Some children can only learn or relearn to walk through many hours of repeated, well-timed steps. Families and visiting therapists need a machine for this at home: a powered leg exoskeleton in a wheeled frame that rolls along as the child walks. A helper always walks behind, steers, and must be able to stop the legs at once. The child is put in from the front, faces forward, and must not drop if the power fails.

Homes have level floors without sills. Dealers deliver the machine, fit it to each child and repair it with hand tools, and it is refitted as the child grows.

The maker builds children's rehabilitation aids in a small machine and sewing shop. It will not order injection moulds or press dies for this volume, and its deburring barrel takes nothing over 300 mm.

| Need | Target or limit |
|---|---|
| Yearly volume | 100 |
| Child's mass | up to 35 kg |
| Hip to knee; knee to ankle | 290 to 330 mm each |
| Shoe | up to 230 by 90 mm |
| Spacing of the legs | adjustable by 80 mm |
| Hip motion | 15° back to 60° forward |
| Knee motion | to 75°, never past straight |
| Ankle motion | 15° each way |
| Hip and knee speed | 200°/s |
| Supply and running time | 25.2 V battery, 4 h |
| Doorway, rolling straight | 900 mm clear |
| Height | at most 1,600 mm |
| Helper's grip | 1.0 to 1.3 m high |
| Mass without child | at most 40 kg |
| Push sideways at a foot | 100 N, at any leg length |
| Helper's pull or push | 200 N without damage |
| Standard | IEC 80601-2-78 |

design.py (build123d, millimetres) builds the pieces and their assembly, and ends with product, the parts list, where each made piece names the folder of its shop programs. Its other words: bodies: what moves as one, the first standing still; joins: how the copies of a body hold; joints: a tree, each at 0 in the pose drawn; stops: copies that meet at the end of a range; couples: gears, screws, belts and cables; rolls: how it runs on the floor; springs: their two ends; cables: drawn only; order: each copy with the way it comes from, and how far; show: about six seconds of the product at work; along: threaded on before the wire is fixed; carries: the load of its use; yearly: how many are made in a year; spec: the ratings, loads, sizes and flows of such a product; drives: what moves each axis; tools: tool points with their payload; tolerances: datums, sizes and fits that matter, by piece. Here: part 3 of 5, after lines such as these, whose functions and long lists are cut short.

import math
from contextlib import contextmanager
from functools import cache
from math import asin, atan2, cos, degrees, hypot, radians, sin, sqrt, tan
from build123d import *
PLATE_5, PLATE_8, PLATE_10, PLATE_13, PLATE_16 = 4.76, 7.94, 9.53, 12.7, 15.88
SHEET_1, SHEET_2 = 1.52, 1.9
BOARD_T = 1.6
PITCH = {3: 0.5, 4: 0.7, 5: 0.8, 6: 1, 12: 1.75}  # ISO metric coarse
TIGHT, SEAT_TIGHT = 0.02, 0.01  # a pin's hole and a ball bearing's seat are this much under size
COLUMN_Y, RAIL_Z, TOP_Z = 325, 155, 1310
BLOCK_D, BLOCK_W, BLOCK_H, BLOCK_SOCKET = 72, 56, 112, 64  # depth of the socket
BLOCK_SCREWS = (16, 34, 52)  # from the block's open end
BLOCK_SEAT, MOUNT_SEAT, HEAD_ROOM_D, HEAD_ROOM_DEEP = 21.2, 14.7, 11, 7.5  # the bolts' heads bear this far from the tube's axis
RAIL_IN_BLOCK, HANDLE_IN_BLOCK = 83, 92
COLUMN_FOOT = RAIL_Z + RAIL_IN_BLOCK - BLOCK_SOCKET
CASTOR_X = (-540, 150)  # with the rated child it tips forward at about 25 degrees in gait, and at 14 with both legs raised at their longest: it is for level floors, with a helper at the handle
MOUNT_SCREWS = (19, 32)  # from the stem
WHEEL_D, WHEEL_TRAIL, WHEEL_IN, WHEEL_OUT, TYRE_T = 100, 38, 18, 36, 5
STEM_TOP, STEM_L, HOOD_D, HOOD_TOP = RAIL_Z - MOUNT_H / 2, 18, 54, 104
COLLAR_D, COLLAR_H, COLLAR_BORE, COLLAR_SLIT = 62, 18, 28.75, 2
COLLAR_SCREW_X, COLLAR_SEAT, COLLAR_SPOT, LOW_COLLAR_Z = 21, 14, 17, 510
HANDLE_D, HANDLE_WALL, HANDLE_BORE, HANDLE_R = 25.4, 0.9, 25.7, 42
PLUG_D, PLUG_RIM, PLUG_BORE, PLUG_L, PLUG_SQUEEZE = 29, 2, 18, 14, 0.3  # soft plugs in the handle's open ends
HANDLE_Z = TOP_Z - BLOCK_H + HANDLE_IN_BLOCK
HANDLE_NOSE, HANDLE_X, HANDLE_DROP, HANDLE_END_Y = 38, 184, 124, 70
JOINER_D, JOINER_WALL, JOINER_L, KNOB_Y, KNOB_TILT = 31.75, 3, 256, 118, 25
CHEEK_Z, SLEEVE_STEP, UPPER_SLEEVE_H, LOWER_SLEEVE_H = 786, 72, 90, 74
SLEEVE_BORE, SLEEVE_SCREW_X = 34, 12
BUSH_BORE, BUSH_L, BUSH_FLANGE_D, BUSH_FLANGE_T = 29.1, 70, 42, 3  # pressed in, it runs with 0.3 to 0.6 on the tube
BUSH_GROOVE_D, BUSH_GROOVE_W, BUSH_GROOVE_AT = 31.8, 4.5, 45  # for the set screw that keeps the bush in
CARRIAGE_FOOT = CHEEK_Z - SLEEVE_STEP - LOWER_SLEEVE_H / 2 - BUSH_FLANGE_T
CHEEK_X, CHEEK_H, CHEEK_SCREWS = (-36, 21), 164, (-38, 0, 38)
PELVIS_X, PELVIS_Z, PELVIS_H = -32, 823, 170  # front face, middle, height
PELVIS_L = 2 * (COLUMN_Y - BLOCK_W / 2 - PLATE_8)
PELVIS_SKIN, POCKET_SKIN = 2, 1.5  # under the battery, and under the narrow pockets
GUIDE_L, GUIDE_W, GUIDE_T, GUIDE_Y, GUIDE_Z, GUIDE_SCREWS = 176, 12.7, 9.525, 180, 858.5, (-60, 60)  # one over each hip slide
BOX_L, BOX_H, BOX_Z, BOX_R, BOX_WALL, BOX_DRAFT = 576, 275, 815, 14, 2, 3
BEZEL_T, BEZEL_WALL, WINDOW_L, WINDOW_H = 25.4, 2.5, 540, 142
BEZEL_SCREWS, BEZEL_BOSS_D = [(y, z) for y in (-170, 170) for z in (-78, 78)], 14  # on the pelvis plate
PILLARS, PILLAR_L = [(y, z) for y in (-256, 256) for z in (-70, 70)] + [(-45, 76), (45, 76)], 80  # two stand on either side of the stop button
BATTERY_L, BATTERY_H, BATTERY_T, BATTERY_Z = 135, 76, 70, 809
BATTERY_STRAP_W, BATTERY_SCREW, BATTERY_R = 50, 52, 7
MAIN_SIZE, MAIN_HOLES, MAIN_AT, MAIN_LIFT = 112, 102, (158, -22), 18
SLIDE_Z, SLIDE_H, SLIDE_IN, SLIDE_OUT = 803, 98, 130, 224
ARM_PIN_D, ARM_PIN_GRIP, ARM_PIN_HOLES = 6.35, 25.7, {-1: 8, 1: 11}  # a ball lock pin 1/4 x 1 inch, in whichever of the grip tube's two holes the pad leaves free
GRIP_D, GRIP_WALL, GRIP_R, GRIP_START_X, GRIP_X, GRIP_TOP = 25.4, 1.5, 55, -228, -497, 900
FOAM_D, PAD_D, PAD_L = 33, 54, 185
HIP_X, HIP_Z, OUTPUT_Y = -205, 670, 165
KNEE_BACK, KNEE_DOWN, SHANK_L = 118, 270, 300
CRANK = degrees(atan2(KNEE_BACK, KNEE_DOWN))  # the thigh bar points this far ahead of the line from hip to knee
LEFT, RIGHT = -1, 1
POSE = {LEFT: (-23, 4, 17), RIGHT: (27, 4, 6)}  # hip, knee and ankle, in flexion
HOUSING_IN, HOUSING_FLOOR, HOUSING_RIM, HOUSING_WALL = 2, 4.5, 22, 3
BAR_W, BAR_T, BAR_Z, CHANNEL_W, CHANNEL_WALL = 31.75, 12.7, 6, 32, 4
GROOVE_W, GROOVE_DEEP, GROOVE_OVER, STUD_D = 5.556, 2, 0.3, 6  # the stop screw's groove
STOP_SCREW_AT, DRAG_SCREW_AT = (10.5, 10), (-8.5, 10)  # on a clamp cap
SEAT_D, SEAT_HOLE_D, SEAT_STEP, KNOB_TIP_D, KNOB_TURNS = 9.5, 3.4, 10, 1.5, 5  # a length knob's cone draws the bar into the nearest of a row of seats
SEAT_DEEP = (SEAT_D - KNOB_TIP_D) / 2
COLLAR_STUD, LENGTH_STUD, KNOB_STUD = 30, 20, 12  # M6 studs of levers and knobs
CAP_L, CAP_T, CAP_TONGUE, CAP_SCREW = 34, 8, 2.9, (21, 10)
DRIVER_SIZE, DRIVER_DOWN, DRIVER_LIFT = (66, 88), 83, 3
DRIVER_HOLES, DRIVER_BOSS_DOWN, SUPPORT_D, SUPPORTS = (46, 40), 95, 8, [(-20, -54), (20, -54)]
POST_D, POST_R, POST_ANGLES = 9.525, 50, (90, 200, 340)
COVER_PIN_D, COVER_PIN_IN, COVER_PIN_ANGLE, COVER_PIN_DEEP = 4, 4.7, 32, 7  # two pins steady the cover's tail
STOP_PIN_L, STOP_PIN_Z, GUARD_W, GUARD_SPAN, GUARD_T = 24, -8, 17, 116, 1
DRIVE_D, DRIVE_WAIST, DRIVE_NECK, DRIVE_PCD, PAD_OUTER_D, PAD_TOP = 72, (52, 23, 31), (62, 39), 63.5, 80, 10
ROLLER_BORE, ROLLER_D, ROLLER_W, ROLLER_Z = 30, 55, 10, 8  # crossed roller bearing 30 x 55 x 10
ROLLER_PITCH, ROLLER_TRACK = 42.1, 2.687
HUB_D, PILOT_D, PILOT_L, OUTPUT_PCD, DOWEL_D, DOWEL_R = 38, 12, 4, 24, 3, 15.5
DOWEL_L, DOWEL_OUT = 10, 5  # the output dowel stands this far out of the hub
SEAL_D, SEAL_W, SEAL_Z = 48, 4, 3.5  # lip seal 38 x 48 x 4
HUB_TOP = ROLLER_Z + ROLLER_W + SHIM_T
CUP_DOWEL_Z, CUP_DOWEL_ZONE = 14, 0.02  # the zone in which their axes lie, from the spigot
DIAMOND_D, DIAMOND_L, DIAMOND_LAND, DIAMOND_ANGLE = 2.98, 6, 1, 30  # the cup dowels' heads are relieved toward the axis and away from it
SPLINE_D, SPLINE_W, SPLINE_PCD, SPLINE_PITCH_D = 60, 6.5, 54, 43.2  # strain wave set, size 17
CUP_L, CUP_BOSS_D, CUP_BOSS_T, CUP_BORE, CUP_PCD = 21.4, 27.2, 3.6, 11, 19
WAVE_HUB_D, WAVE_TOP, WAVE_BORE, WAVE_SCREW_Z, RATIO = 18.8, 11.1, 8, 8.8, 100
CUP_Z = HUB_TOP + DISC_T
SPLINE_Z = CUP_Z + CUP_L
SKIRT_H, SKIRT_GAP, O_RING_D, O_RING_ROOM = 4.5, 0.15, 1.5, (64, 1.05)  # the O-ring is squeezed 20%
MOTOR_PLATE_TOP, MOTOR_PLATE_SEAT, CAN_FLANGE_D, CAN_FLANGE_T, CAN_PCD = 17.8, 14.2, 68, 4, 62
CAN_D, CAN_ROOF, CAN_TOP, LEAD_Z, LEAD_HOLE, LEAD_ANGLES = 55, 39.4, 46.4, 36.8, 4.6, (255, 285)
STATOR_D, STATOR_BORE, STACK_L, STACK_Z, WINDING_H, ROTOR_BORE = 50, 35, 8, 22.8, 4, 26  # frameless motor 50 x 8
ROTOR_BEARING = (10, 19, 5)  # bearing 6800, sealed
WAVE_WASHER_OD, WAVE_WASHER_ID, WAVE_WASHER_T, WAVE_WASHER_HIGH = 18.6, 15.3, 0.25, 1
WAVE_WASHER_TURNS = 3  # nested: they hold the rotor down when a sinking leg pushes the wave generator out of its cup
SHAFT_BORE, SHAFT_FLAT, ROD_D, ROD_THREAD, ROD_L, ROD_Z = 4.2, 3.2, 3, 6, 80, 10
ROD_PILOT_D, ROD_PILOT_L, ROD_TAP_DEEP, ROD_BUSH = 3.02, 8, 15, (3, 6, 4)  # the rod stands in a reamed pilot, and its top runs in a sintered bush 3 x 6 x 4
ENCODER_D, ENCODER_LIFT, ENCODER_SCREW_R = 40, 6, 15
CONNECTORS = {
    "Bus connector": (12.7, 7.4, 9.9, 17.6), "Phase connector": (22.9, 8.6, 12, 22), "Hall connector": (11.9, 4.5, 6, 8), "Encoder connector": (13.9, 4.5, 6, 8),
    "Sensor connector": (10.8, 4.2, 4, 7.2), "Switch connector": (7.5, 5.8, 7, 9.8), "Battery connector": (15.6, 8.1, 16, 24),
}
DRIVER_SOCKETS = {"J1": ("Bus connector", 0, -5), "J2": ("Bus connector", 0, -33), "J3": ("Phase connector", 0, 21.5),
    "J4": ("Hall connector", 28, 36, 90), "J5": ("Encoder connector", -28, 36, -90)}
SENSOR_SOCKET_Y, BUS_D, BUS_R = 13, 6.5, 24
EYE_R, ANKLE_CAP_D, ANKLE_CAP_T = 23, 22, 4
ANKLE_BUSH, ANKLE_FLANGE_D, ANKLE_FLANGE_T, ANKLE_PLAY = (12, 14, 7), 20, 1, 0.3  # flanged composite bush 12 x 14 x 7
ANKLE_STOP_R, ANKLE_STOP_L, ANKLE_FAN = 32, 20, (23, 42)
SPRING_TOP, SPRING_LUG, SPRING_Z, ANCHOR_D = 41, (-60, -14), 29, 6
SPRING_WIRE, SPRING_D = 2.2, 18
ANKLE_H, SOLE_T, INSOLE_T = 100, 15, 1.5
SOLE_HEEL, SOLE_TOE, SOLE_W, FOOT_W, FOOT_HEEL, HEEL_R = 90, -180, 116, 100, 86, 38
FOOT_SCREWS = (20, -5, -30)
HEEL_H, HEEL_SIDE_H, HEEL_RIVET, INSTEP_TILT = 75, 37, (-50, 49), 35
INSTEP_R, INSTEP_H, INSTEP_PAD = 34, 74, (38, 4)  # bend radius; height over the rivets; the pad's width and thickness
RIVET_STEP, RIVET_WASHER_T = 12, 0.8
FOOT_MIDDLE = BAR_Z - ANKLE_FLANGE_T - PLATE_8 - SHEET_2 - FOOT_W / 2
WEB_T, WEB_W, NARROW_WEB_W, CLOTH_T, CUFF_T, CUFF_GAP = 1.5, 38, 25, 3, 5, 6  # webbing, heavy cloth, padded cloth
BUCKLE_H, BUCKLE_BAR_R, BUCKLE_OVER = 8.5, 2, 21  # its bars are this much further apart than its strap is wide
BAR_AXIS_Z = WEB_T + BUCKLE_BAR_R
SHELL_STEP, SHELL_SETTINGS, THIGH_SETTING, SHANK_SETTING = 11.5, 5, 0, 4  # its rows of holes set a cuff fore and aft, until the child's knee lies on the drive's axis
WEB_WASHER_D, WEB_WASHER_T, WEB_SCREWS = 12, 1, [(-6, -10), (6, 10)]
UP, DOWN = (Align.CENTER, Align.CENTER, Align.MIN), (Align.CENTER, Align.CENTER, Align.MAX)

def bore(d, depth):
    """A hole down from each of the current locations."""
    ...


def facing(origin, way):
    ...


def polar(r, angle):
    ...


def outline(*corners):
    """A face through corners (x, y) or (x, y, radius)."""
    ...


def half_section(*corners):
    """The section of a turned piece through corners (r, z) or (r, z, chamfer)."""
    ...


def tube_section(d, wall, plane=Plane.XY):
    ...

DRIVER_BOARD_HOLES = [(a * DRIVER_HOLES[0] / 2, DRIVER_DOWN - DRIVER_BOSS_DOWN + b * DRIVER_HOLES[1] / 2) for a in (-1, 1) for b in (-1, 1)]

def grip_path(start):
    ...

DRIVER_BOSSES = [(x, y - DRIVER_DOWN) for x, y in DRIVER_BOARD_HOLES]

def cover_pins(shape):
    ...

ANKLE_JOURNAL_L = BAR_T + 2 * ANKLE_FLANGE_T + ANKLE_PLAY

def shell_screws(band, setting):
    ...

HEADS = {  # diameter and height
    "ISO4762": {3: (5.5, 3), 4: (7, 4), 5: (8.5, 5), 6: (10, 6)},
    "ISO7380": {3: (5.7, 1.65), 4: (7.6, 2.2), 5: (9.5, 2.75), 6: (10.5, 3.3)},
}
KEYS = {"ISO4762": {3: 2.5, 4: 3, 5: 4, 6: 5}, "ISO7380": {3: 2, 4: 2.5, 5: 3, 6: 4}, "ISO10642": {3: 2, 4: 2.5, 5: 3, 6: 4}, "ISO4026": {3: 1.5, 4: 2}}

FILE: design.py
SCREWS = {
    "Block bolt": ("ISO4762", 6, 45), "Handle bolt": ("ISO4762", 6, 45), "Mount screw": ("ISO4762", 5, 35), "Cheek screw": ("ISO10642", 5, 20),
    "Sleeve screw": ("ISO10642", 5, 16), "Guide screw": ("ISO10642", 4, 18), "Bezel screw": ("ISO7380", 4, 16), "Box screw": ("ISO7380", 4, 10),
    "Strap screw": ("ISO7380", 4, 10), "Main board screw": ("ISO7380", 3, 8), "Slide screw": ("ISO4762", 6, 30), "Bracket screw": ("ISO10642", 6, 20),
    "Socket screw": ("ISO4762", 6, 16), "Arm bolt": ("ISO4762", 5, 30), "Back screw": ("ISO7380", 6, 20), "Drive screw": ("ISO10642", 4, 14),
    "Post screw": ("ISO10642", 4, 14), "Output screw": ("ISO7380", 4, 16), "Hip output screw": ("ISO7380", 4, 22), "Cup screw": ("ISO4762", 3, 14),
    "Spline screw": ("ISO4762", 3, 20), "Can screw": ("ISO4762", 3, 10), "Wave set screw": ("ISO4026", 3, 5), "Access plug": ("ISO4026", 4, 5),
    "Encoder screw": ("ISO7380", 3, 14), "Driver screw": ("ISO7380", 4, 12), "Cap screw": ("ISO7380", 4, 16), "Stop screw": ("ISO4026", 4, 12),
    "Knee block screw": ("ISO7380", 5, 20), "Knee bolt": ("ISO7380", 5, 50), "Cuff screw": ("ISO10642", 4, 14), "Ankle screw": ("ISO10642", 6, 12),
    "Foot screw": ("ISO7380", 5, 20), "Heel screw": ("ISO7380", 5, 12), "Bush screw": ("ISO4026", 4, 12), "Webbing screw": ("ISO7380", 4, 6),
    "Shoulder screw": ("ISO7380", 4, 8), "Belt screw": ("ISO7380", 5, 10), "Drag screw": ("ISO4026", 4, 10),
    "Spacer screw": ("ISO10642", 6, 16), "Hoop screw": ("ISO10642", 5, 20),
}
# Class 12.9, or 10.9 where the head is low
HIGH_TENSILE = ("Cup screw", "Spline screw", "Output screw", "Hip output screw", "Drive screw", "Knee block screw", "Bracket screw", "Foot screw", "Wave set screw")


@cache
def screw(name):
    kind, m, length = SCREWS[name]
    d, top = HEADS[kind][m] if kind in HEADS else (2.24 * m, 0)
    head = {
        "ISO4762": [(m / 2, 0), (d / 2, 0), (d / 2, top, m / 10)],
        "ISO7380": [(m / 2, 0), (d / 2, 0), (d / 2, 0.2 * top), (0.43 * d, 0.65 * top), (0.28 * d, top)],
        "ISO10642": [(m / 2, (m - d) / 2), (d / 2, 0)],
        "ISO4026": [(m / 2, 0)],
    }[kind]
    with BuildPart() as part:
        revolve(half_section((0, -length), (m / 2, -length, m / 10), *head, (0, top)), Axis.Z)
        with BuildSketch(Plane.XY.offset(top)):
            RegularPolygon(KEYS[kind][m] / 2, 6, major_radius=False)
        extrude(amount=-0.4 * m, mode=Mode.SUBTRACT)
    return part.part


def turned(*corners):
    with BuildPart() as part:
        revolve(half_section(*corners), Axis.Z)
    return part.part


def ring(bore_d, d, height, z=0, inner=(), outer=()):
    """inner, outer: (chamfer,) on both edges of the bore or the rim."""
    return turned((bore_d / 2, z, *inner), (d / 2, z, *outer), (d / 2, z + height, *outer), (bore_d / 2, z + height, *inner))


def dowel(d, length):
    return turned((0, 0), (d / 2, 0, d / 10), (d / 2, length, d / 10), (0, length))


def make_cup_dowel():
    """A diamond pin: a round shank, and a head that bears only on its two lands, at +Y and -Y."""
    land = sqrt(DIAMOND_D**2 - DIAMOND_LAND**2) / 2
    half_width = DIAMOND_LAND / 2 + land * tan(radians(DIAMOND_ANGLE))
    tip, shank = half_width / tan(radians(DIAMOND_ANGLE)), DOWEL_L - DIAMOND_L
    with BuildPart() as pin:
        add(turned((0, 0), (DOWEL_D / 2, 0, 0.3), (DOWEL_D / 2, shank), (DIAMOND_D / 2, shank), (DIAMOND_D / 2, DOWEL_L, 0.3), (0, DOWEL_L)))
        with BuildSketch(Plane.XY.offset(DOWEL_L)):
            Circle(2 * DOWEL_D)
            Polygon((half_width, 0), (0, tip), (-half_width, 0), (0, -tip), align=None, mode=Mode.SUBTRACT)
        extrude(amount=-DIAMOND_L, mode=Mode.SUBTRACT)
    return pin.part


def rivet(d, grip):
    head = [(d / 2, 0), (0.875 * d, 0), (0.78 * d, 0.23 * d), (0.58 * d, 0.44 * d), (0.3 * d, 0.565 * d), (0, 0.6 * d)]
    return turned(*[(r, -grip - z) for r, z in head[::-1]], *head)


def bearing_ring(sizes, inner):
    """The row of balls is drawn as one ridge on the inner ring."""
    bore_d, d, width = sizes
    edge, gap = (bore_d if inner else d) / 2, 0 if inner else 0.05
    r, c, ball = (bore_d + 0.32 * (d - bore_d)) / 2 + gap, width / 2, 0.24 * width + gap
    return turned((edge, 0, 0.3), (r, 0), (r, c - ball), (r + 1.6, c - ball, 0.7), (r + 1.6, c + ball, 0.7), (r, c + ball), (r, width), (edge, width, 0.3))


def wave_washer_helper(radius):
    turns = [math.radians(10 * i) for i in range(36)]
    wave = (WAVE_WASHER_HIGH - WAVE_WASHER_TURNS * WAVE_WASHER_T) / 2
    return Edge.make_spline([(radius * math.cos(a), radius * math.sin(a), wave + wave * math.cos(3 * a)) for a in turns], periodic=True)


def make_wave_washer_washer():
    """Its turns lie on each other, and are drawn as one"""
    with BuildPart() as washer:
        sheet = Face.make_surface_from_curves(wave_washer_helper(WAVE_WASHER_ID / 2), wave_washer_helper(WAVE_WASHER_OD / 2))  # the waved underside
        extrude(sheet, amount=WAVE_WASHER_TURNS * WAVE_WASHER_T, dir=(0, 0, 1))
    return washer.part


def make_roller_outer_ring():
    p, r, h, c = ROLLER_PITCH / 2 + 0.25, ROLLER_D / 2, ROLLER_TRACK, ROLLER_W / 2
    return turned((p, 0), (r, 0, 0.5), (r, c - 0.2), (r - 0.4, c - 0.2), (r - 0.4, c + 0.2),
        (r, c + 0.2), (r, ROLLER_W, 0.5), (p, ROLLER_W), (p, c + h), (p + h, c), (p, c - h))


def make_roller_inner_ring():
    """The row of crossed rollers is drawn as one ridge."""
    p, r, h, c = ROLLER_PITCH / 2, ROLLER_BORE / 2, ROLLER_TRACK, ROLLER_W / 2
    return turned((r, 0, 0.5), (p - 0.25, 0), (p - 0.25, c - h), (p, c - h), (p + h, c), (p, c + h), (p - 0.25, c + h), (p - 0.25, ROLLER_W), (r, ROLLER_W, 0.5))


def make_lip_seal():
    r, top = SEAL_D / 2, SEAL_Z + SEAL_W
    return turned((HUB_D / 2, SEAL_Z + 2), (HUB_D / 2 + 1, SEAL_Z), (r, SEAL_Z), (r, top), (r - 1.2, top),
        (r - 1.2, SEAL_Z + 1.2), (HUB_D / 2 + 1.8, SEAL_Z + 1.2), (HUB_D / 2 + 1, top - 0.5), (HUB_D / 2, top - 1))


def make_o_ring():
    with BuildPart() as part:
        Torus((SPLINE_D + O_RING_D) / 2, O_RING_D / 2)
    return part.part


def make_circular_spline():
    with BuildPart() as spline:
        add(ring(SPLINE_PITCH_D + 0.1, SPLINE_D, SPLINE_W, outer=(0.4,)))
        with Locations((0, 0, SPLINE_W)), PolarLocations(SPLINE_PCD / 2, 12):
            bore(3.5, SPLINE_W)
    return spline.part


def make_flexspline():
    r, low, boss = SPLINE_PITCH_D / 2 - 0.15, -CUP_L, CUP_BOSS_D / 2
    with BuildPart() as cup:
        add(turned((CUP_BORE / 2, low, 0.3), (boss, low), (boss, low + 0.3), (r - 0.3, low + 0.3, 1.8), (r - 0.3, -0.5), (r, 0), (r, SPLINE_W),
            (r - 0.8, SPLINE_W), (r - 0.8, low + 0.8, 1.5), (boss, low + 0.8), (boss, low + CUP_BOSS_T), (CUP_BORE / 2, low + CUP_BOSS_T)))
        with Locations((0, 0, low + CUP_BOSS_T)):
            with PolarLocations(CUP_PCD / 2, 6, 30):
                bore(3.5, CUP_BOSS_T)
            with PolarLocations(CUP_PCD / 2, 2):
                bore(DOWEL_D + TIGHT, CUP_BOSS_T)
    return cup.part


def make_wave_generator():
    r, top = SPLINE_PITCH_D / 2 - 1.1, SPLINE_W - 0.3
    with BuildPart() as plug:
        add(turned((WAVE_BORE / 2, 0), (r, 0), (r, top), (r - 1.6, top), (r - 1.6, top - 1.5), (r - 4, top - 1.5),
            (r - 4, top), (WAVE_HUB_D / 2, top), (WAVE_HUB_D / 2, WAVE_TOP), (WAVE_BORE / 2, WAVE_TOP, 0.3)))
        with Locations(*[facing((x * WAVE_HUB_D / 2, y * WAVE_HUB_D / 2, WAVE_SCREW_Z), (x, y, 0)) for x, y in ((0, 1), (-1, 0))]):
            bore(3, WAVE_HUB_D / 2)
    return plug.part


def make_stator_stack():
    with BuildPart() as stack:
        add(ring(STATOR_BORE, STATOR_D, STACK_L, STACK_Z, outer=(0.3,)))
        with Locations((0, 0, STACK_Z)), PolarLocations(STATOR_BORE / 2, 18):
            Box(2.4, 1.2, STACK_L, align=UP, mode=Mode.SUBTRACT)
    return stack.part


def make_stator_windings():
    """Eighteen end windings."""
    with BuildPart() as coils:
        add(ring(STATOR_BORE + 2.6, STATOR_D - 3.2, WINDING_H))
        with Locations((0, 0, 1)), PolarLocations(STATOR_D / 2 - 4, 18):
            Box(8, 0.8, WINDING_H, align=UP, mode=Mode.SUBTRACT)
    return coils.part


def make_hall_board():
    with BuildPart() as board:
        add(ring(STATOR_BORE + 0.8, STATOR_D - 4, 1.2, STACK_Z + STACK_L + WINDING_H))
        Box(STATOR_D, STATOR_D, 3 * CAN_TOP, align=(Align.MAX, Align.CENTER, Align.CENTER), mode=Mode.SUBTRACT)
    return board.part


def make_lead_bush():
    return turned((1.8, -3), (LEAD_HOLE / 2 - 0.05, -3, 0.2), (LEAD_HOLE / 2 - 0.05, 0), (3.3, 0), (3.3, 1, 0.3), (1.8, 1))


def make_motor_rotor():
    with BuildPart() as rotor:
        add(ring(ROTOR_BORE, STATOR_BORE - 1.2, STACK_L + 4, STACK_Z - 2, inner=(0.3,)))
        with Locations((0, 0, STACK_Z - 2)), PolarLocations(STATOR_BORE / 2 - 0.6, 20):
            Box(4, 0.5, STACK_L + 4, align=UP, mode=Mode.SUBTRACT)
    return rotor.part


def clamping_lever(stud, length, hub, rise):
    """Its seat on z = 0, its stud below, its arm along X."""
    with BuildPart() as lever:
        for x, z, w, h in ((0, 0.7 * rise, 0.6, 0.5), (0.4 * length, 0.9 * rise, 0.55, 0.42), (length, 1.25 * rise, 0.68, 0.4)):
            with BuildSketch(Plane((x, 0, z), x_dir=(0, 1, 0), z_dir=(1, 0, 0))):
                Ellipse(w * hub / 2, h * hub / 2)
        loft()
        add(turned((0, -stud), (STUD_D / 2, -stud, 0.5), (STUD_D / 2, 0), (5, 0), (5, rise - 13), (hub / 2, rise - 13), (0.45 * hub, rise, 1), (0, rise)))
    return lever.part


def make_collar_lever():
    return clamping_lever(COLLAR_STUD, 52, 14, 28)


def make_length_knob():
    with BuildPart() as knob:
        add(turned((0, -LENGTH_STUD), (STUD_D / 2, -LENGTH_STUD, (STUD_D - KNOB_TIP_D) / 2), (STUD_D / 2, 0), (6, 0), (6, 10), (12, 10, 0.6), (12, 15, 0.6), (0, 15)))
        with Locations((0, 0, 15)), PolarLocations(12.3, 24):
            bore(1.6, 5)
    return knob.part


def make_ankle_bush():
    (bore_d, d, length), t = ANKLE_BUSH, ANKLE_FLANGE_T
    return turned((bore_d / 2, t - length), (d / 2, t - length, 0.3), (d / 2, 0), (ANKLE_FLANGE_D / 2, 0), (ANKLE_FLANGE_D / 2, t), (bore_d / 2, t, 0.5))


def tile(length, width, t):
    with BuildPart() as piece:
        Box(length, width, t, align=UP)
    return piece.part


def make_wing_knob():
    with BuildPart() as knob:
        with BuildSketch(Plane.XZ):
            with Locations((0, 15)):
                SlotOverall(36, 14)
        extrude(amount=3.5, both=True)
        add(turned((0, -KNOB_STUD), (3, -KNOB_STUD, 0.5), (3, 0), (7, 0), (6, 20, 1.5), (0, 20)))
    return knob.part


def make_castor_stem():
    with BuildPart() as stem:
        add(turned((0, HOOD_TOP - 30), (6, HOOD_TOP - 30), (6, STEM_TOP + STEM_L, 1), (0, STEM_TOP + STEM_L)))
        with BuildSketch(Plane.XY.offset(STEM_TOP)):
            RegularPolygon(9.5, 6, major_radius=False)
        extrude(amount=HOOD_TOP + 14.5 - STEM_TOP)
    return stem.part


def make_castor_ring():
    with BuildPart() as cap:
        add(ring(12.2, HOOD_D + 4, 14, HOOD_TOP))
        fillet(cap.edges().group_by(Axis.Z)[-1].sort_by(SortBy.RADIUS)[-1], 7)
    return cap.part


WHEEL_PLANE = Plane((WHEEL_TRAIL, 0, WHEEL_D / 2), x_dir=(1, 0, 0), z_dir=(0, 1, 0))


def make_castor_hood():
    with BuildPart() as hood:
        add(turned((0, 24), (HOOD_D / 2 - 3, 24, 14), (HOOD_D / 2, HOOD_TOP), (6.1, HOOD_TOP), (6.1, HOOD_TOP - 30), (0, HOOD_TOP - 30)))
        with Locations(WHEEL_PLANE.location):
            Cylinder(WHEEL_D / 2 + 1.5, 2 * HOOD_D, mode=Mode.SUBTRACT)
            Cylinder(WHEEL_D / 2 + 1.5, 2 * WHEEL_IN - 1)
        with Locations((WHEEL_TRAIL, 0, 0)):
            Box(WHEEL_D, WHEEL_D, 24, mode=Mode.SUBTRACT)
        with Locations((0, 0, HOOD_TOP)):
            bore(12.2, 30)
        with Locations(WHEEL_PLANE.location):
            Cylinder(4.1, HOOD_D, mode=Mode.SUBTRACT)
    return hood.part

def make_castor_wheels():
    r = WHEEL_D / 2 - TYRE_T
    half = [(4, WHEEL_IN), (r, WHEEL_IN), (r, WHEEL_OUT, 1), (r - 14, WHEEL_OUT + 2), (0, WHEEL_OUT + 2.5)]
    return turned(*half, *[(a, -z, *rest) for a, z, *rest in half[::-1]])


def make_castor_tyre():
    with BuildPart() as tyre:
        add(ring(WHEEL_D - 2 * TYRE_T, WHEEL_D, WHEEL_OUT - WHEEL_IN - 1, WHEEL_IN))
        fillet(tyre.edges().filter_by(GeomType.CIRCLE).group_by(SortBy.RADIUS)[-1], 3)
    return tyre.part


def make_castor_pedal():
    with BuildPart() as pedal:
        with BuildSketch(WHEEL_PLANE):
            add(outline(polar(44, -74), (*polar(70, -64), 5), (*polar(59, -45), 12), (*polar(70, -24), 4), polar(44, -14)))
            Circle(WHEEL_D / 2 + 1.5, mode=Mode.SUBTRACT)
        extrude(amount=WHEEL_IN - 2)
    return pedal.part


def make_foam_grip():
    start, top = GRIP_X + GRIP_R + 6, GRIP_TOP - SLIDE_Z
    path = grip_path(start)
    with BuildPart() as grip:
        sweep(tube_section(FOAM_D, (FOAM_D - GRIP_D) / 2, Plane.YZ.offset(start)), path)
        with Locations((GRIP_X, 0, top)):
            Sphere(FOAM_D / 2, arc_size1=0, align=UP)
    return grip.part


def make_handle_plug():
    r, floor = HANDLE_D / 2 - HANDLE_WALL + PLUG_SQUEEZE, 1.5 - PLUG_L
    return turned((0, -PLUG_L), (r, -PLUG_L, 1), (r, 0), (PLUG_D / 2, 0), (PLUG_D / 2, PLUG_RIM, 0.6), (PLUG_BORE / 2, PLUG_RIM, 0.6), (PLUG_BORE / 2, floor), (0, floor))


def make_forearm_pad():
    with BuildPart() as pad:
        add(ring(0.97 * GRIP_D, PAD_D, PAD_L))
        fillet(pad.edges().filter_by(GeomType.CIRCLE).group_by(SortBy.RADIUS)[-1], 12)
    return pad.part


def buckle(strap):
    """Its back lies on z = 0, and at each end a strap along X turns round a bar. Drawn shut, as one piece"""
    bars, width = strap + BUCKLE_OVER, strap + 6
    with BuildPart() as part:
        with BuildSketch():
            RectangleRounded(bars + 2 * BAR_AXIS_Z, width, 2)
            with GridLocations(bars, 0, 2, 1):
                Rectangle(12, strap + 1, mode=Mode.SUBTRACT)
            with Locations((-5, 0)), GridLocations(0, width + 12, 1, 2):
                Circle(10, mode=Mode.SUBTRACT)
        extrude(amount=BUCKLE_H)
        with Locations((0, 0, BAR_AXIS_Z)), GridLocations(bars, 0, 2, 1):
            Cylinder(BUCKLE_BAR_R, strap + 2, rotation=(90, 0, 0))
        with Locations((0, 0, BUCKLE_H)):
            Cylinder(strap / 8, 0.8, align=UP)
        with Locations((bars / 2 - 14, 0, BUCKLE_H)):
            Box(1, width, 2, mode=Mode.SUBTRACT)
    return part.part


def make_arm_pin():
    """A ball lock pin, locked, with its shoulder on z = 0. Pin, handle and button are one piece"""
    r, tip, ball = ARM_PIN_D / 2, -ARM_PIN_GRIP - 7, 1.1
    with BuildPart() as pin:
        add(turned((0, tip), (r, tip, 0.9), (r, 0), (5, 0), (5, 2), (9, 2, 1), (9, 15, 1), (r, 15), (r, 18.5, 0.5), (0, 18.5)))
        with Locations((0, 0, -ARM_PIN_GRIP - ball)), GridLocations(ARM_PIN_D + 1 - 2 * ball, 0, 2, 1):
            Sphere(ball)
    return pin.part


def hex_pillar(m, flats_w, length):
    with BuildPart() as pillar:
        with BuildSketch():
            RegularPolygon(flats_w / 2, 6, major_radius=False)
        extrude(amount=length)
        Cylinder(m / 2, 2 * m, align=DOWN)
        with Locations((0, 0, length)):
            bore(m, 10)
    return pillar.part


def make_cable_gland():
    with BuildPart() as gland:
        add(turned((3.5, -8), (6, -8, 0.6), (6, 5.5), (8.3, 5.5), (8.3, 22, 2.5), (3.5, 22)))
        with BuildSketch():
            RegularPolygon(7.5, 6, major_radius=False, rotation=30)
            Circle(3.5, mode=Mode.SUBTRACT)
        extrude(amount=3.5)
    return gland.part


def hex_nut(m, flats_w, height):
    with BuildPart() as nut:
        with BuildSketch():
            RegularPolygon(flats_w / 2, 6, major_radius=False)
            Circle(m / 2, mode=Mode.SUBTRACT)
        extrude(amount=height)
    return nut.part


def lock_nut():
    """M5, with its nylon ring."""
    with BuildPart() as nut:
        add(hex_nut(5, 8, 4.7))
        add(ring(5, 7.5, 1.5, 4.7, outer=(0.5,)))
    return nut.part


def make_battery():
    with BuildPart() as pack:
        Box(BATTERY_L, BATTERY_H, BATTERY_T, align=UP)
        fillet(pack.edges().filter_by(Axis.Z), BATTERY_R)
        fillet(pack.edges().group_by(Axis.Z)[-1], 3)
    return pack.part


def connector(name):
    """A socket on z = 0 with its keyed plug in it, and the latch toward +Y."""
    w, deep, socket_h, mated_h = CONNECTORS[name]
    with BuildPart() as pair:
        Box(w, deep, socket_h, align=UP)
        Box(w - 1.2, deep - 1, mated_h, align=UP)
        with Locations((0, deep / 4, mated_h)):
            Box(w / 3, deep / 2 + 1, 0.6 * mated_h, align=DOWN)
    return pair.part


def make_stop_button():
    return turned((0, -28), (7.5, -28), (7.5, -12), (8, -12), (8, 0), (10, 0), (10, 5), (6, 5), (6, 13), (15, 13), (15, 27, 5), (0, 27))


def make_power_button():
    return turned((0, -26), (7, -26), (7, -12), (8, -12), (8, 0), (9, 0), (9, 2, 0.8), (6, 2), (6, 3), (0, 3))


def make_charge_socket():
    return turned((0, -18), (5, -18), (5, -10), (6, -10), (6, 0), (7, 0), (7, 2, 0.5), (2.8, 2), (2.8, -8), (0, -8))


def spring_anchor(length):
    """A grooved pin with a neck for a spring's eye, whose middle is z = 0."""
    r, half = ANCHOR_D / 2, SPRING_WIRE / 2 + 0.1
    return turned((0, 3 - length), (r, 3 - length, 0.4), (r, -half), (r - 0.6, -half), (r - 0.6, half), (r, half), (r, 3, 0.4), (0, 3))


def ankle_spring(span):
    """An extension spring with two eyes, span apart along X."""
    wire, coil, neck = SPRING_WIRE, SPRING_D / 2, ANCHOR_D / 2 - 0.6
    inset = coil - wire - neck
    with BuildPart() as spring:
        with Locations(Pos(span / 2, 0) * Rot(0, 90, 0)):
            Cylinder(coil, span - 2 * inset - coil)
            Cylinder(coil - wire, span, mode=Mode.SUBTRACT)
        with Locations((inset, 0), (span - inset, 0)):
            Cylinder(coil, wire)
            Cylinder(coil - wire, wire, mode=Mode.SUBTRACT)
    return spring.part


# ---------------------------------------------------------------- how it goes together

PLACES, BODIES, JOINS, JOINTS, STOPS, COUPLES, DRIVES, SPRINGS, WHEELS, TOOLS = {}, {"frame": []}, [], [], [], [], [], [], [], []
BENCHES = [[]]  # the order of assembly, and the groups that are being built aside
ABOVE, BELOW = (0, 0, 1), (0, 0, -1)
WORD = {LEFT: "left", RIGHT: "right"}
RAISED = {"carriage": 150}  # the feet are off the floor while the legs are set


def point(place, *local):
    return [round(v, 3) for v in (place * Pos(*local or (0, 0, 0))).position]


def direction(place, way=ABOVE):
    return [round(v, 5) for v in (place * Pos(*way)).position - place.position]


def lay(piece, body, place):
    """Gives a new copy its place and its body."""
    PLACES.setdefault(piece, []).append(place)
    BODIES.setdefault(body, []).append(f"{piece}-{len(PLACES[piece])}")
    return BODIES[body][-1]


def step(names, way, travel, **more):
    BENCHES[-1].append({"put": list(names), "from": way, "travel": travel, **more} if BENCHES[-1] else {"put": list(names)})


def put(piece, body, *places, way=ABOVE, travel=None, join=None, **more):
    """One step: copies of a piece come from the way given in their own coordinates. join: (copy, how)."""
    names = [lay(piece, body, place) for place in places]
    step(names, direction(places[0], way), travel or (SCREWS[piece][2] + 10 if piece in SCREWS else 60), **more)
    JOINS.extend([name, *join] for name in names if join)
    return names[0] if len(names) == 1 else names


@contextmanager
def aside(group, place=Location(), way=ABOVE, travel=100, **more):
    """What is put inside is built on its own, and then comes from that way."""
    BENCHES.append([])
    yield
    steps = BENCHES.pop()
    BENCHES[-1].append({"group": group, "steps": steps})
    step(["@" + group], direction(place, way), travel, **more)


def joint(name, kind, on, moves, at, axis, **more):
    JOINTS.append({"name": name, "type": kind, "on": on, "moves": moves, "at": at, "axis": axis, **more})


def length_slide(link, place, travel, bar, stop, drag):
    """Set with its knob screwed back: the drag screw then keeps the bar from dropping, and the stop screw from coming out."""
    ends, after = [travel[0] - GROOVE_OVER, travel[1] + GROOVE_OVER], RAISED | {link + " knob": 360 * KNOB_TURNS}
    joint(link + " length", "slide", link, link + " bar", point(place), direction(place, (0, -1, 0)), range=ends, holds_by=[drag, bar], after=after)
    STOPS.extend({"joint": link + " length", "at": end, "between": [stop, bar]} for end in ends)


def thread_in(piece, body, place, *joins):
    """A strap is threaded through its buckles. joins: (copy, how)."""
    name = lay(piece, body, place)
    BENCHES[-1].append({"put": [name], "in_place": "threaded"})
    JOINS.extend([name, *join] for join in joins)
    return name


def around(place, r, count, start=0, z=0, flip=False):
    return [place * Pos(*polar(r, start + 360 * k / count), z) * Rot(180 * flip, 0, 0) for k in range(count)]


def grid(place, x, y, z=0, flip=False):
    return [place * Pos(a * x, b * y, z) * Rot(180 * flip, 0, 0) for a in (-1, 1) for b in (-1, 1)]


def ball_bearing(kind, fixed, turning, place, way, seat=None):
    """Both rings go in together, the outer one pressed into its seat if one is named. Shafts are k5 where an inner ring is pressed on."""
    outer, inner = lay(f"{kind} outer ring", fixed, place), lay(f"{kind} inner ring", turning, place)
    step([outer, inner], direction(place, way), 50)
    if seat:
        JOINS.append([outer, seat, "press"])
    return inner


def block_bolts(block, heights, along=(0, 0, 1), piece="Block bolt", sleeve="Bolt sleeve"):
    """along: the tube's axis in the block."""
    places = [block * Location(Plane((0, 0, z), x_dir=along, z_dir=(0, 1, 0))) for z in heights]
    put(sleeve, "frame", *places, travel=50)
    put(piece, "frame", *[place * Pos(0, 0, BLOCK_SEAT) for place in places])


def castor(name, place):
    axle = place * WHEEL_PLANE.location
    with aside(name, way=BELOW, travel=40):
        unit = [lay("Castor stem", "frame", place), lay("Castor ring", name, place), lay("Castor hood", name, place), lay("Castor wheels", name + " wheels", axle)]
        unit += [lay("Brake pedal", name, place * Pos(0, 0.5, 0)), lay("Release pedal", name, place * Pos(0, 1.5 - WHEEL_IN, 0))]
        tyres = [lay("Castor tyre", name + " wheels", axle * Rot(turn, 0, 0)) for turn in (0, 180)]
        step(unit + tyres, None, None)
    joint(name + " swivel", "hinge", "frame", name, point(place, 0, 0, HOOD_TOP), list(ABOVE))
    joint(name + " roll", "hinge", name, name + " wheels", point(axle), [0, 1, 0])
    WHEELS.append([name + " roll", *tyres])


def base(s):
    """A rail on two castors, with its column and collars. Gives the upper collar."""
    foot, outward = Pos(0, s * COLUMN_Y, 0), Rot(0, 0, 90 - 90 * s)
    block = foot * Pos(0, 0, RAIL_Z + RAIL_IN_BLOCK) * outward * Rot(0, 180, 0)
    with aside(f"{WORD[s]} base", way=(0, s, 0)):
        put("Base block", "frame", block)
        put(f"{WORD[s].title()} base rail", "frame", foot * Pos(0, 0, RAIL_Z), way=(-1, 0, 0), travel=220)
        column = put("Column", "frame", foot * Pos(0, 0, COLUMN_FOOT) * outward, travel=80)
        block_bolts(block, BLOCK_SCREWS)
        block_bolts(block, [RAIL_IN_BLOCK], (1, 0, 0))
        for x, turn, end in zip(CASTOR_X, (0, 180), ("front", "rear")):
            mount = foot * Pos(x, 0, RAIL_Z) * Rot(0, 0, turn)
            put("Castor mount", "frame", mount, way=(-1, 0, 0))
            put("Mount sleeve", "frame", *[mount * Pos(a, 0, 0) for a in MOUNT_SCREWS], travel=45)
            put("Mount screw", "frame", *[mount * Pos(a, 0, MOUNT_SEAT) for a in MOUNT_SCREWS])
            castor(f"{WORD[s]} {end} castor", foot * Pos(x, 0, 0))
        for z in (LOW_COLLAR_Z, CARRIAGE_FOOT - COLLAR_H):
            place = foot * Pos(0, 0, z + COLLAR_H / 2) * Rot(90 - 90 * s, 0, 0) * Pos(0, 0, -COLLAR_H / 2)
            collar = put("Height collar", "frame", place, way=(0, 0, s), travel=TOP_Z - z, join=(column, "clamp"))
            put("Collar lever", "frame", Location(Plane((COLLAR_SCREW_X, s * (COLUMN_Y + COLLAR_SEAT), z + COLLAR_H / 2), x_dir=(0, 0, 1), z_dir=(0, s, 0))))
    return collar


def handle():
    """The push handle with both top blocks. Gives the left block."""
    sleeve = Location(Plane((HANDLE_X, 0, HANDLE_Z - HANDLE_DROP), x_dir=(-sin(radians(KNOB_TILT)), 0, -cos(radians(KNOB_TILT))), z_dir=(0, 1, 0)))
    blocks, names = {s: Pos(0, s * COLUMN_Y, TOP_Z - BLOCK_H) * Rot(0, 0, 90 - 90 * s) for s in WORD}, []
    with aside("handle"):
        put("Handle sleeve", "frame", sleeve)
        for s in WORD:
            put("Handle ring", "frame", sleeve * Pos(0, 0, s * KNOB_Y), way=(0, 0, s))
            tube = put(f"{WORD[s].title()} handle", "frame", Pos(0, s * COLUMN_Y, HANDLE_Z), way=(0, s, 0), travel=80)
            put("Wing knob", "frame", sleeve * facing((HANDLE_D / 2 + KNOB_STUD, 0, s * KNOB_Y), (1, 0, 0)), travel=25)
            names.append(put("Top block", "frame", blocks[s], way=(-s, 0, 0), travel=90))
            block_bolts(blocks[s], [HANDLE_IN_BLOCK], (1, 0, 0), "Handle bolt", "Handle bolt sleeve")
            put("Handle plug", "frame", facing((-HANDLE_NOSE, s * COLUMN_Y, HANDLE_Z), (-1, 0, 0)), travel=25, join=(tube, "press"))
    for s in WORD:
        block_bolts(blocks[s], BLOCK_SCREWS)
    return names[0]


PELVIS = Location(Plane((PELVIS_X, 0, PELVIS_Z), x_dir=(0, 1, 0), z_dir=(1, 0, 0)))
PELVIS_REAR = PELVIS * Pos(0, 0, PLATE_10)
BOX = PELVIS_REAR * Pos(0, BOX_Z - PELVIS_Z, 0)
BOX_BACK = BOX * Pos(0, 0, PILLAR_L + BOX_WALL)
MAIN_BOARD = PELVIS_REAR * Pos(*MAIN_AT, MAIN_LIFT)
BATTERY = PELVIS * Pos(0, BATTERY_Z - PELVIS_Z, PELVIS_SKIN)
DRIVER_BOARD = Pos(0, -DRIVER_DOWN, HOUSING_RIM + DRIVER_LIFT)  # these three on a link
ENCODER_BOARD = Pos(0, 0, SPLINE_Z + CAN_TOP + ENCODER_LIFT + BOARD_T) * Rot(180, 0, 0)
SENSOR_SOCKET = ENCODER_BOARD * Pos(0, SENSOR_SOCKET_Y, BOARD_T + CONNECTORS["Sensor connector"][1] / 2) * Rot(90, 180, 0) * Pos(0, 0, -2)


def carriage():
    """Pelvis plate, cheeks and bushed sleeves. Gives the plate and the left pair of bushes."""
    body, bushes = "carriage", []
    with aside("carriage", travel=TOP_Z - CARRIAGE_FOOT):
        plate = put("Pelvis plate", body, PELVIS)
        for s in WORD:
            guide = PELVIS * Pos(s * GUIDE_Y, GUIDE_Z - PELVIS_Z, 0) * Rot(180, 0, 0)
            put("Guide bar", body, guide)
            put("Guide screw", body, *[guide * Pos(x, 0, GUIDE_T) for x in GUIDE_SCREWS])
            cheek = Location(Plane((0, s * PELVIS_L / 2, CHEEK_Z), x_dir=(1, 0, 0), z_dir=(0, s, 0)))
            put("Carriage cheek", body, cheek)
            put("Cheek screw", body, *[cheek * Pos(PELVIS_X + PLATE_10 / 2, y, PLATE_8) for y in CHEEK_SCREWS])
            for up, piece, height in ((-1, "Lower sleeve", LOWER_SLEEVE_H), (1, "Upper sleeve", UPPER_SLEEVE_H)):
                place = Pos(0, s * COLUMN_Y, CHEEK_Z + up * SLEEVE_STEP) * Rot(0, 0, 90 - 90 * s)
                with aside(f"{WORD[s]} {piece.lower()}", place, (0, 1, 0), 60):
                    sleeve = put(piece, body, place)
                    bushes.append(put("Sleeve bush", body, place * Rot(90 - 90 * up, 0, 0) * Pos(0, 0, height / 2), travel=BUSH_L + 10, join=(sleeve, "press")))
                    put("Bush screw", body, place * facing((0, -BUSH_GROOVE_D / 2 - SCREWS["Bush screw"][2], up * (height / 2 - BUSH_GROOVE_AT)), (0, -1, 0)))
                put("Sleeve screw", body, *[place * facing((x, -BLOCK_W / 2 - PLATE_8, 0), (0, -1, 0)) for x in (-SLEEVE_SCREW_X, SLEEVE_SCREW_X)])
        bezel = BOX * Pos(0, 0, -BEZEL_T)
        with aside("bezel", bezel, BELOW):
            name = put("Box bezel", body, bezel)
            put("Bezel insert", body, *[PELVIS * Pos(x, y, 0) for x, y in BEZEL_SCREWS], travel=20, join=(name, "press"))  # knurled, and melted in
        put("Bezel screw", body, *[PELVIS_REAR * Pos(x, y, 0) for x, y in BEZEL_SCREWS])
    return plate, bushes[:2]


def fitted_board(piece, body, place, sockets):
    with aside(f"{body} board", place, travel=40):
        board = put(piece, body, place)
        for name, x, y, *turn in sockets.values():
            put(name, body, place * Pos(x, y, BOARD_T) * Rot(0, 0, sum(turn)), travel=15, join=(board, "solder"))  # only the header is soldered; its plug pulls out


def drive(name, link, parent, place, output):
    """A hip or knee drive. Its housing rides on the link at place; its output is fast to the parent, at output."""
    rotor_body, motor, cup = name + " rotor", place * Pos(0, 0, SPLINE_Z), output * Pos(0, 0, SPLINE_Z)
    with aside(name + " drive", place, travel=110):
        housing = put("Gear housing", link, place)
        inner = ball_bearing("Output bearing", link, parent, place * Pos(0, 0, ROLLER_Z), BELOW, housing)
        with aside(name + " hub", output, BELOW, 60):  # the bare hub takes its dowels on the press's anvil
            hub = put("Output hub", parent, output)
            put("Output dowel", parent, output * Pos(0, DOWEL_R, -DOWEL_OUT), way=BELOW, travel=20, join=(hub, "press"))
            # The spigot centres the flexspline, and these pins' lands lie along their circle: the screws' friction gives 35 N m, and the pins 60 more
            put("Cup dowel", parent, *around(output, CUP_PCD / 2, 2, 0, CUP_DOWEL_Z), travel=20, join=(hub, "press"))
        JOINS.append([hub, inner, "press"])
        put("Bearing shim", parent, output * Pos(0, 0, ROLLER_Z + ROLLER_W))
        put("Clamp disc", parent, output * Pos(0, 0, HUB_TOP))
        flexspline = put("Flexspline", parent, cup)
        put("Cup washer", parent, output * Pos(0, 0, CUP_Z + CUP_BOSS_T))
        put("Cup screw", parent, *around(output, CUP_PCD / 2, 6, 30, CUP_Z + CUP_BOSS_T + SHEET_2), travel=45)
        put("Circular spline", link, motor)
        put("Spline O-ring", link, motor * Pos(0, 0, SKIRT_H + (SKIRT_GAP - O_RING_ROOM[1]) / 2))
        with aside(name + " motor plate", place):
            plate = put("Motor plate", link, motor)
            front = ball_bearing("Rotor bearing", link, rotor_body, motor * Pos(0, 0, MOTOR_PLATE_TOP - ROTOR_BEARING[2]), ABOVE, plate)
            shaft = put("Rotor shaft", rotor_body, motor, join=(front, "press"))
            put("Rod bush", rotor_body, motor * Pos(0, 0, CAN_ROOF + ROTOR_BEARING[2] - ROD_BUSH[2]), travel=15, join=(shaft, "press"))
            rotor = put("Motor rotor", rotor_body, motor, join=(shaft, "glue"))
            rear = ball_bearing("Rotor bearing", link, rotor_body, motor * Pos(0, 0, CAN_ROOF), ABOVE)
            with aside(name + " wave generator", place, BELOW, 30):
                wave = put("Wave generator", rotor_body, motor)
                put("Wave set screw", rotor_body, motor * facing((-WAVE_BORE / 2 - SCREWS["Wave set screw"][2], 0, WAVE_SCREW_Z), (-1, 0, 0)))
            put("Wave set screw", rotor_body, motor * facing((0, SHAFT_FLAT + SCREWS["Wave set screw"][2], WAVE_SCREW_Z), (0, 1, 0)), travel=40)
            put("Access plug", link, motor * facing((0, DRIVE_D / 2 - 0.5, WAVE_SCREW_Z), (0, 1, 0)))  # with thread sealant; the gear room breathes through the hollow shaft and its porous bush
        put("Spline screw", link, *around(motor, SPLINE_PCD / 2, 6, 0, MOTOR_PLATE_SEAT), travel=50)
        with aside(name + " motor can", place):
            can = put("Motor can", link, motor)
            put("Wave washer", link, motor * Pos(0, 0, CAN_ROOF + ROTOR_BEARING[2]), way=BELOW)
            for angle in LEAD_ANGLES:
                put("Lead bush", link, motor * facing((*polar(CAN_D / 2, angle), LEAD_Z), (*polar(1, angle), 0)), travel=10, join=(can, "glue"))
            stator = lay("Stator stack", link, motor)
            coils = [lay("Stator winding", link, motor * Pos(0, 0, z) * Rot(turn, 0, 0)) for z, turn in ((STACK_Z, 180), (STACK_Z + STACK_L, 0))]
            step([stator, *coils, lay("Hall board", link, motor)], direction(motor, BELOW), 40)
        JOINS.extend([[stator, can, "glue"], [rear, shaft, "press"]])
        put("Can screw", link, *around(motor, CAN_PCD / 2, 3, 30, MOTOR_PLATE_TOP + CAN_FLANGE_T), travel=40)
        with aside(name + " magnet", place, travel=90):  # it screws out, so that the rotor can be lifted for greasing
            rod = put("Encoder rod", parent, output * Pos(0, 0, ROD_Z))
            holder = put("Magnet holder", parent, output * Pos(0, 0, ROD_Z + ROD_L), join=(rod, "glue"))
            put("Encoder magnet", parent, output * Pos(0, 0, ROD_Z + ROD_L), join=(holder, "glue"))
        put("Encoder spacer", link, *around(motor, ENCODER_SCREW_R, 2, 0, CAN_TOP))
        with aside(name + " encoder", place, travel=30):
            board = put("Encoder board", link, place * ENCODER_BOARD)
            put("Sensor connector", link, place * SENSOR_SOCKET, way=(0, 1, 0), travel=15, join=(board, "solder"))
        put("Encoder screw", link, *around(motor, ENCODER_SCREW_R, 2, 0, CAN_TOP + ENCODER_LIFT + BOARD_T))
    put("Drive screw", link, *around(place, DRIVE_PCD / 2, 6, 0, HOUSING_IN, True))
    COUPLES.append({"follows": rotor_body, "drive": name, "ratio": RATIO, "between": [wave, flexspline], "unit": True})
    # The harness and the collars carry the child. Swinging a leg asks 21 N m of a hip at most, and so does a stance foot that bears 100 N;
    # a loaded leg held straight out asks 33 N m, which is a brief move
    DRIVES.append({"joint": name, "by": [stator, rotor], "rated": 16, "peak": 35, "speed": 240, "brake": False})


def length_clamp(body, place, bar=None):
    """A cap over a length bar, and the knob whose cone stands in a seat of the bar. Where the bar is named, it slides: gives it with its stop and drag screws."""
    put("Clamp cap", body, place * Pos(0, 0, HOUSING_RIM))
    put("Cap screw", body, *grid(place, *CAP_SCREW, HOUSING_RIM + CAP_T))
    face = place * Pos(0, 0, BAR_Z + BAR_T)
    seat = face * Pos(0, 0, LENGTH_STUD - SEAT_DEEP)
    if not bar:
        return put("Length knob", body, seat, travel=30)
    stop = put("Stop screw", body, face * Pos(*STOP_SCREW_AT, SCREWS["Stop screw"][2] + GROOVE_OVER - GROOVE_DEEP))
    drag = put("Drag screw", body, face * Pos(*DRAG_SCREW_AT, SCREWS["Drag screw"][2]))
    knob = put("Length knob", body + " knob", seat, travel=30)
    joint(body + " knob", "screw", body, body + " knob", point(seat), direction(seat), range=[0, 360 * KNOB_TURNS], pitch=PITCH[STUD_D])
    STOPS.append({"joint": body + " knob", "at": 0, "between": [knob, bar]})
    return bar, stop, drag


def powered_link(s, kind, name, parent, place, output, shape, ports):
    """A link's housing with its drive, driver board and glands."""
    link = f"{WORD[s]} {kind}"
    housing = put(f"{WORD[s].title()} {kind} housing", link, place)
    put("Lip seal", link, place, join=(housing, "press"))
    put("Stop pin", link, place * Pos(0, -DRIVE_PCD / 2, STOP_PIN_Z), way=BELOW, join=(housing, "press"))
    put("Cover pin", link, *[place * Pos(x, y, HOUSING_RIM - COVER_PIN_DEEP + 0.5) for x, y in cover_pins(shape)], travel=20, join=(housing, "press"))
    drive(name, link, parent, place, output)
    for port in ports:
        put("Cable gland", link, place * sided(s, port), travel=20)
    put("Driver spacer", link, *[place * Pos(x, y, HOUSING_RIM) for x, y in DRIVER_BOSSES], travel=15)
    put("Board support", link, *[place * Pos(x, y, HOUSING_RIM) for x, y in SUPPORTS], travel=15, join=(housing, "glue"))
    fitted_board("Driver board", link, place * DRIVER_BOARD, DRIVER_SOCKETS)
    put("Driver screw", link, *[place * DRIVER_BOARD * Pos(x, y, BOARD_T) for x, y in DRIVER_BOARD_HOLES])


def cover(piece, link, place):
    with aside(link + " cover", place, travel=110):
        shell = put(piece, link, place * Pos(0, 0, HOUSING_RIM))
        put("Cover post", link, *[place * Pos(*polar(POST_R, a), HOUSING_FLOOR) for a in POST_ANGLES], way=BELOW, travel=100, join=(shell, "glue"))
    put("Post screw", link, *[place * Pos(*polar(POST_R, a), HOUSING_IN) * Rot(180, 0, 0) for a in POST_ANGLES])


def sided(s, place):
    """A place on a left link, or its mirror image on a right one."""
    (x, y, z), (a, b, c) = place.position, direction(place)
    return facing((-s * x, y, z), (-s * a, b, c))


def flat_link(s, place, z, t):
    """A plate that serves both legs: on the right one it is turned over."""
    return place * Pos(0, 0, z) if s == LEFT else place * Pos(0, 0, z + t) * Rot(0, 180, 0)


def slot_guard(s, body, axis, slot, plate, t):
    put("Slot guard", body, flat_link(s, axis, -t - GUARD_T, GUARD_T) * Rot(0, 0, sum(slot) / 2), way=(0, 0, s), join=(plate, "glue"))


def link_frames(s):
    hip_angle, knee_angle, ankle_angle = POSE[s]
    hip = Location(Plane((HIP_X, s * OUTPUT_Y, HIP_Z), x_dir=(-s, 0, 0), z_dir=(0, s, 0)))
    thigh = hip * Rot(0, 0, s * (hip_angle + CRANK))
    knee = thigh * Pos(-s * KNEE_BACK, -KNEE_DOWN)
    shank = knee * Rot(0, 0, -s * (CRANK + knee_angle))
    return hip, thigh, knee, shank, shank * Pos(0, -SHANK_L) * Rot(0, 0, s * ankle_angle)


def spring_ends(s):
    *_, shank, ankle = link_frames(s)
    return Vector(point(shank, 0, SPRING_TOP - SHANK_L, SPRING_Z)), Vector(point(ankle, -s * SPRING_LUG[0], SPRING_LUG[1], SPRING_Z))


def instep(body, plate):
    """Two straps, riveted to the heel cup's ears, meet in a buckle over a pad."""
    rivets, top = plate * Pos(HEEL_RIVET[0], 0, HEEL_RIVET[1]) * Rot(0, -INSTEP_TILT, 0), Pos(0, 0, INSTEP_H)
    with aside(body + " instep", rivets):
        pad = put("Instep pad", body, rivets * top * Rot(0, 180, 90))
        clasp = put("Narrow buckle", body, rivets * top * Rot(0, 0, 90))
        ears = [rivets * Location(Plane((0, side * FOOT_W / 2, 0), x_dir=(0, 0, 1), z_dir=(0, -side, 0))) for side in (-1, 1)]
        straps = [thread_in("Instep strap", body, ear, (clasp, "tie")) for ear in ears]
        JOINS.append([straps[0], pad, "sew"])
    for ear, strap in zip(ears, straps):
        put("Rivet washer", body, *[ear * Pos(x, 0, WEB_T) for x in (-RIVET_STEP, 0)], travel=20)
        put("Instep rivet", body, *[ear * facing((x, 0, -SHEET_2), BELOW) for x in (-RIVET_STEP, 0)], travel=20, join=(strap, "stake"))


def foot(s, shank, ankle):
    """The shank's bar with the ankle and the foot."""
    bar_body, body, face_z = f"{WORD[s]} shank bar", f"{WORD[s]} foot", BAR_Z - ANKLE_FLANGE_T
    sole = ankle * Location(Plane((0, -ANKLE_H, FOOT_MIDDLE), x_dir=(-s, 0, 0), z_dir=(0, 1, 0)))
    plate, top, low = sole * Pos(0, 0, SOLE_T), *spring_ends(s)
    bar = put("Shank bar", bar_body, shank * Pos(0, 0, BAR_Z))
    for z, way in ((BAR_Z, BELOW), (BAR_Z + BAR_T, ABOVE)):
        put("Ankle bush", bar_body, ankle * facing((0, 0, z), way), travel=20, join=(bar, "press"))
    stop = put("Ankle stop pin", bar_body, shank * Pos(0, ANKLE_STOP_R - SHANK_L, BAR_Z + BAR_T - ANKLE_STOP_L), way=BELOW, join=(bar, "press"))
    put("Short spring anchor", bar_body, Pos(top) * Rot(-90 * s, 0, 0), join=(bar, "press"))
    with aside(body + " bracket", ankle, BELOW):
        bracket = put("Ankle bracket", body, flat_link(s, ankle, face_z - PLATE_8, PLATE_8))
        put("Ankle pin", body, ankle * Pos(0, 0, face_z), way=BELOW, join=(bracket, "press"))
        put("Long spring anchor", body, Pos(low) * Rot(-90 * s, 0, 0), join=(bracket, "press"))
    put("Ankle cap", body, ankle * Pos(0, 0, face_z + ANKLE_JOURNAL_L))
    put("Ankle screw", body, ankle * Pos(0, 0, face_z + ANKLE_JOURNAL_L + ANKLE_CAP_T))
    spring = put(f"{WORD[s].title()} ankle spring", bar_body, Location(Plane(top, x_dir=low - top, z_dir=(0, s, 0))), travel=20)
    SPRINGS.append({"copy": spring, "from": [bar_body, list(top)], "to": [body, list(low)]})
    edge = lambda side, out: [plate * facing((x, side * (FOOT_W / 2 + out), PLATE_13 / 2), (0, side, 0)) for x in FOOT_SCREWS]
    with aside(body, ankle, BELOW):
        tray = put("Foot plate", body, plate)
        put("Insole", body, plate * Pos(0, 0, PLATE_13), join=(tray, "glue"))
        put("Sole", body, sole, way=BELOW, join=(tray, "glue"))
        put("Heel cup", body, plate * Location(Plane((FOOT_HEEL + SHEET_2, 0, 0), x_dir=(0, -1, 0), z_dir=(-1, 0, 0))), way=(0, 1, 0), travel=40)
        put("Heel screw", body, *edge(-s, SHEET_2))
        instep(body, plate)
    put("Foot screw", body, *edge(s, SHEET_2 + PLATE_8))
    TOOLS.append({"on": tray, "at": point(plate, -60, 0, PLATE_13), "payload_kg": 2.5})  # a 35 kg child's shank, foot and shoe
    return bar, [stop, bracket]


def strapped_band(band_piece, strap_piece, body, place, band):
    """A padded band, its buckle, and the strap that draws it tight. Gives band and strap."""
    pad = put(band_piece, body, place)
    clasp = put("Buckle", body, place * Pos(0, 0, band[1]))
    return pad, thread_in(strap_piece, body, place * Pos(0, 0, -WEB_T), (pad, "sew"), (clasp, "tie"))


def screwed_webbing(body, places, screw_piece="Webbing screw"):
    put("Webbing washer", body, *places, travel=15)
    put(screw_piece, body, *[place * Pos(0, 0, WEB_WASHER_T) for place in places])


def cuff(kind, body, seat, band, setting):
    """A cuff on a link. seat: between its screws, with X outward and Z toward the cuff's opening; setting: the row of holes that it stands in."""
    shell = seat * Pos(-band[0] / 2 - WEB_T - PLATE_5, 0, -setting * SHELL_STEP - band[1] / 2 - WEB_T - PLATE_5)
    place = shell * Pos(0, 0, PLATE_5 + WEB_T)
    put(f"{kind} shell", body, shell, way=(-1, 0, 0))
    put("Cuff screw", body, *[shell * hole for hole in shell_screws(band, setting)])
    if kind == "Shank":
        put("Shin block", body, shell * Rot(180, 0, 0))
        put("Cuff screw", body, shell * Pos(0, 0, PLATE_5))
    with aside(body + " cuff", place, (-1, 0, 1)):
        pad, _ = strapped_band(f"{kind} cuff", f"{kind} strap", body, place, band)
        if kind == "Shank":
            put("Shin pad", body, place * Pos(0, 0, CUFF_T) * Rot(0, 0, 0 if direction(place, (0, 1, 0))[2] > 0 else 180), travel=20, join=(pad, "sew"))
    screwed_webbing(body, [place * Pos(x, y, 0) for x, y in WEB_SCREWS])
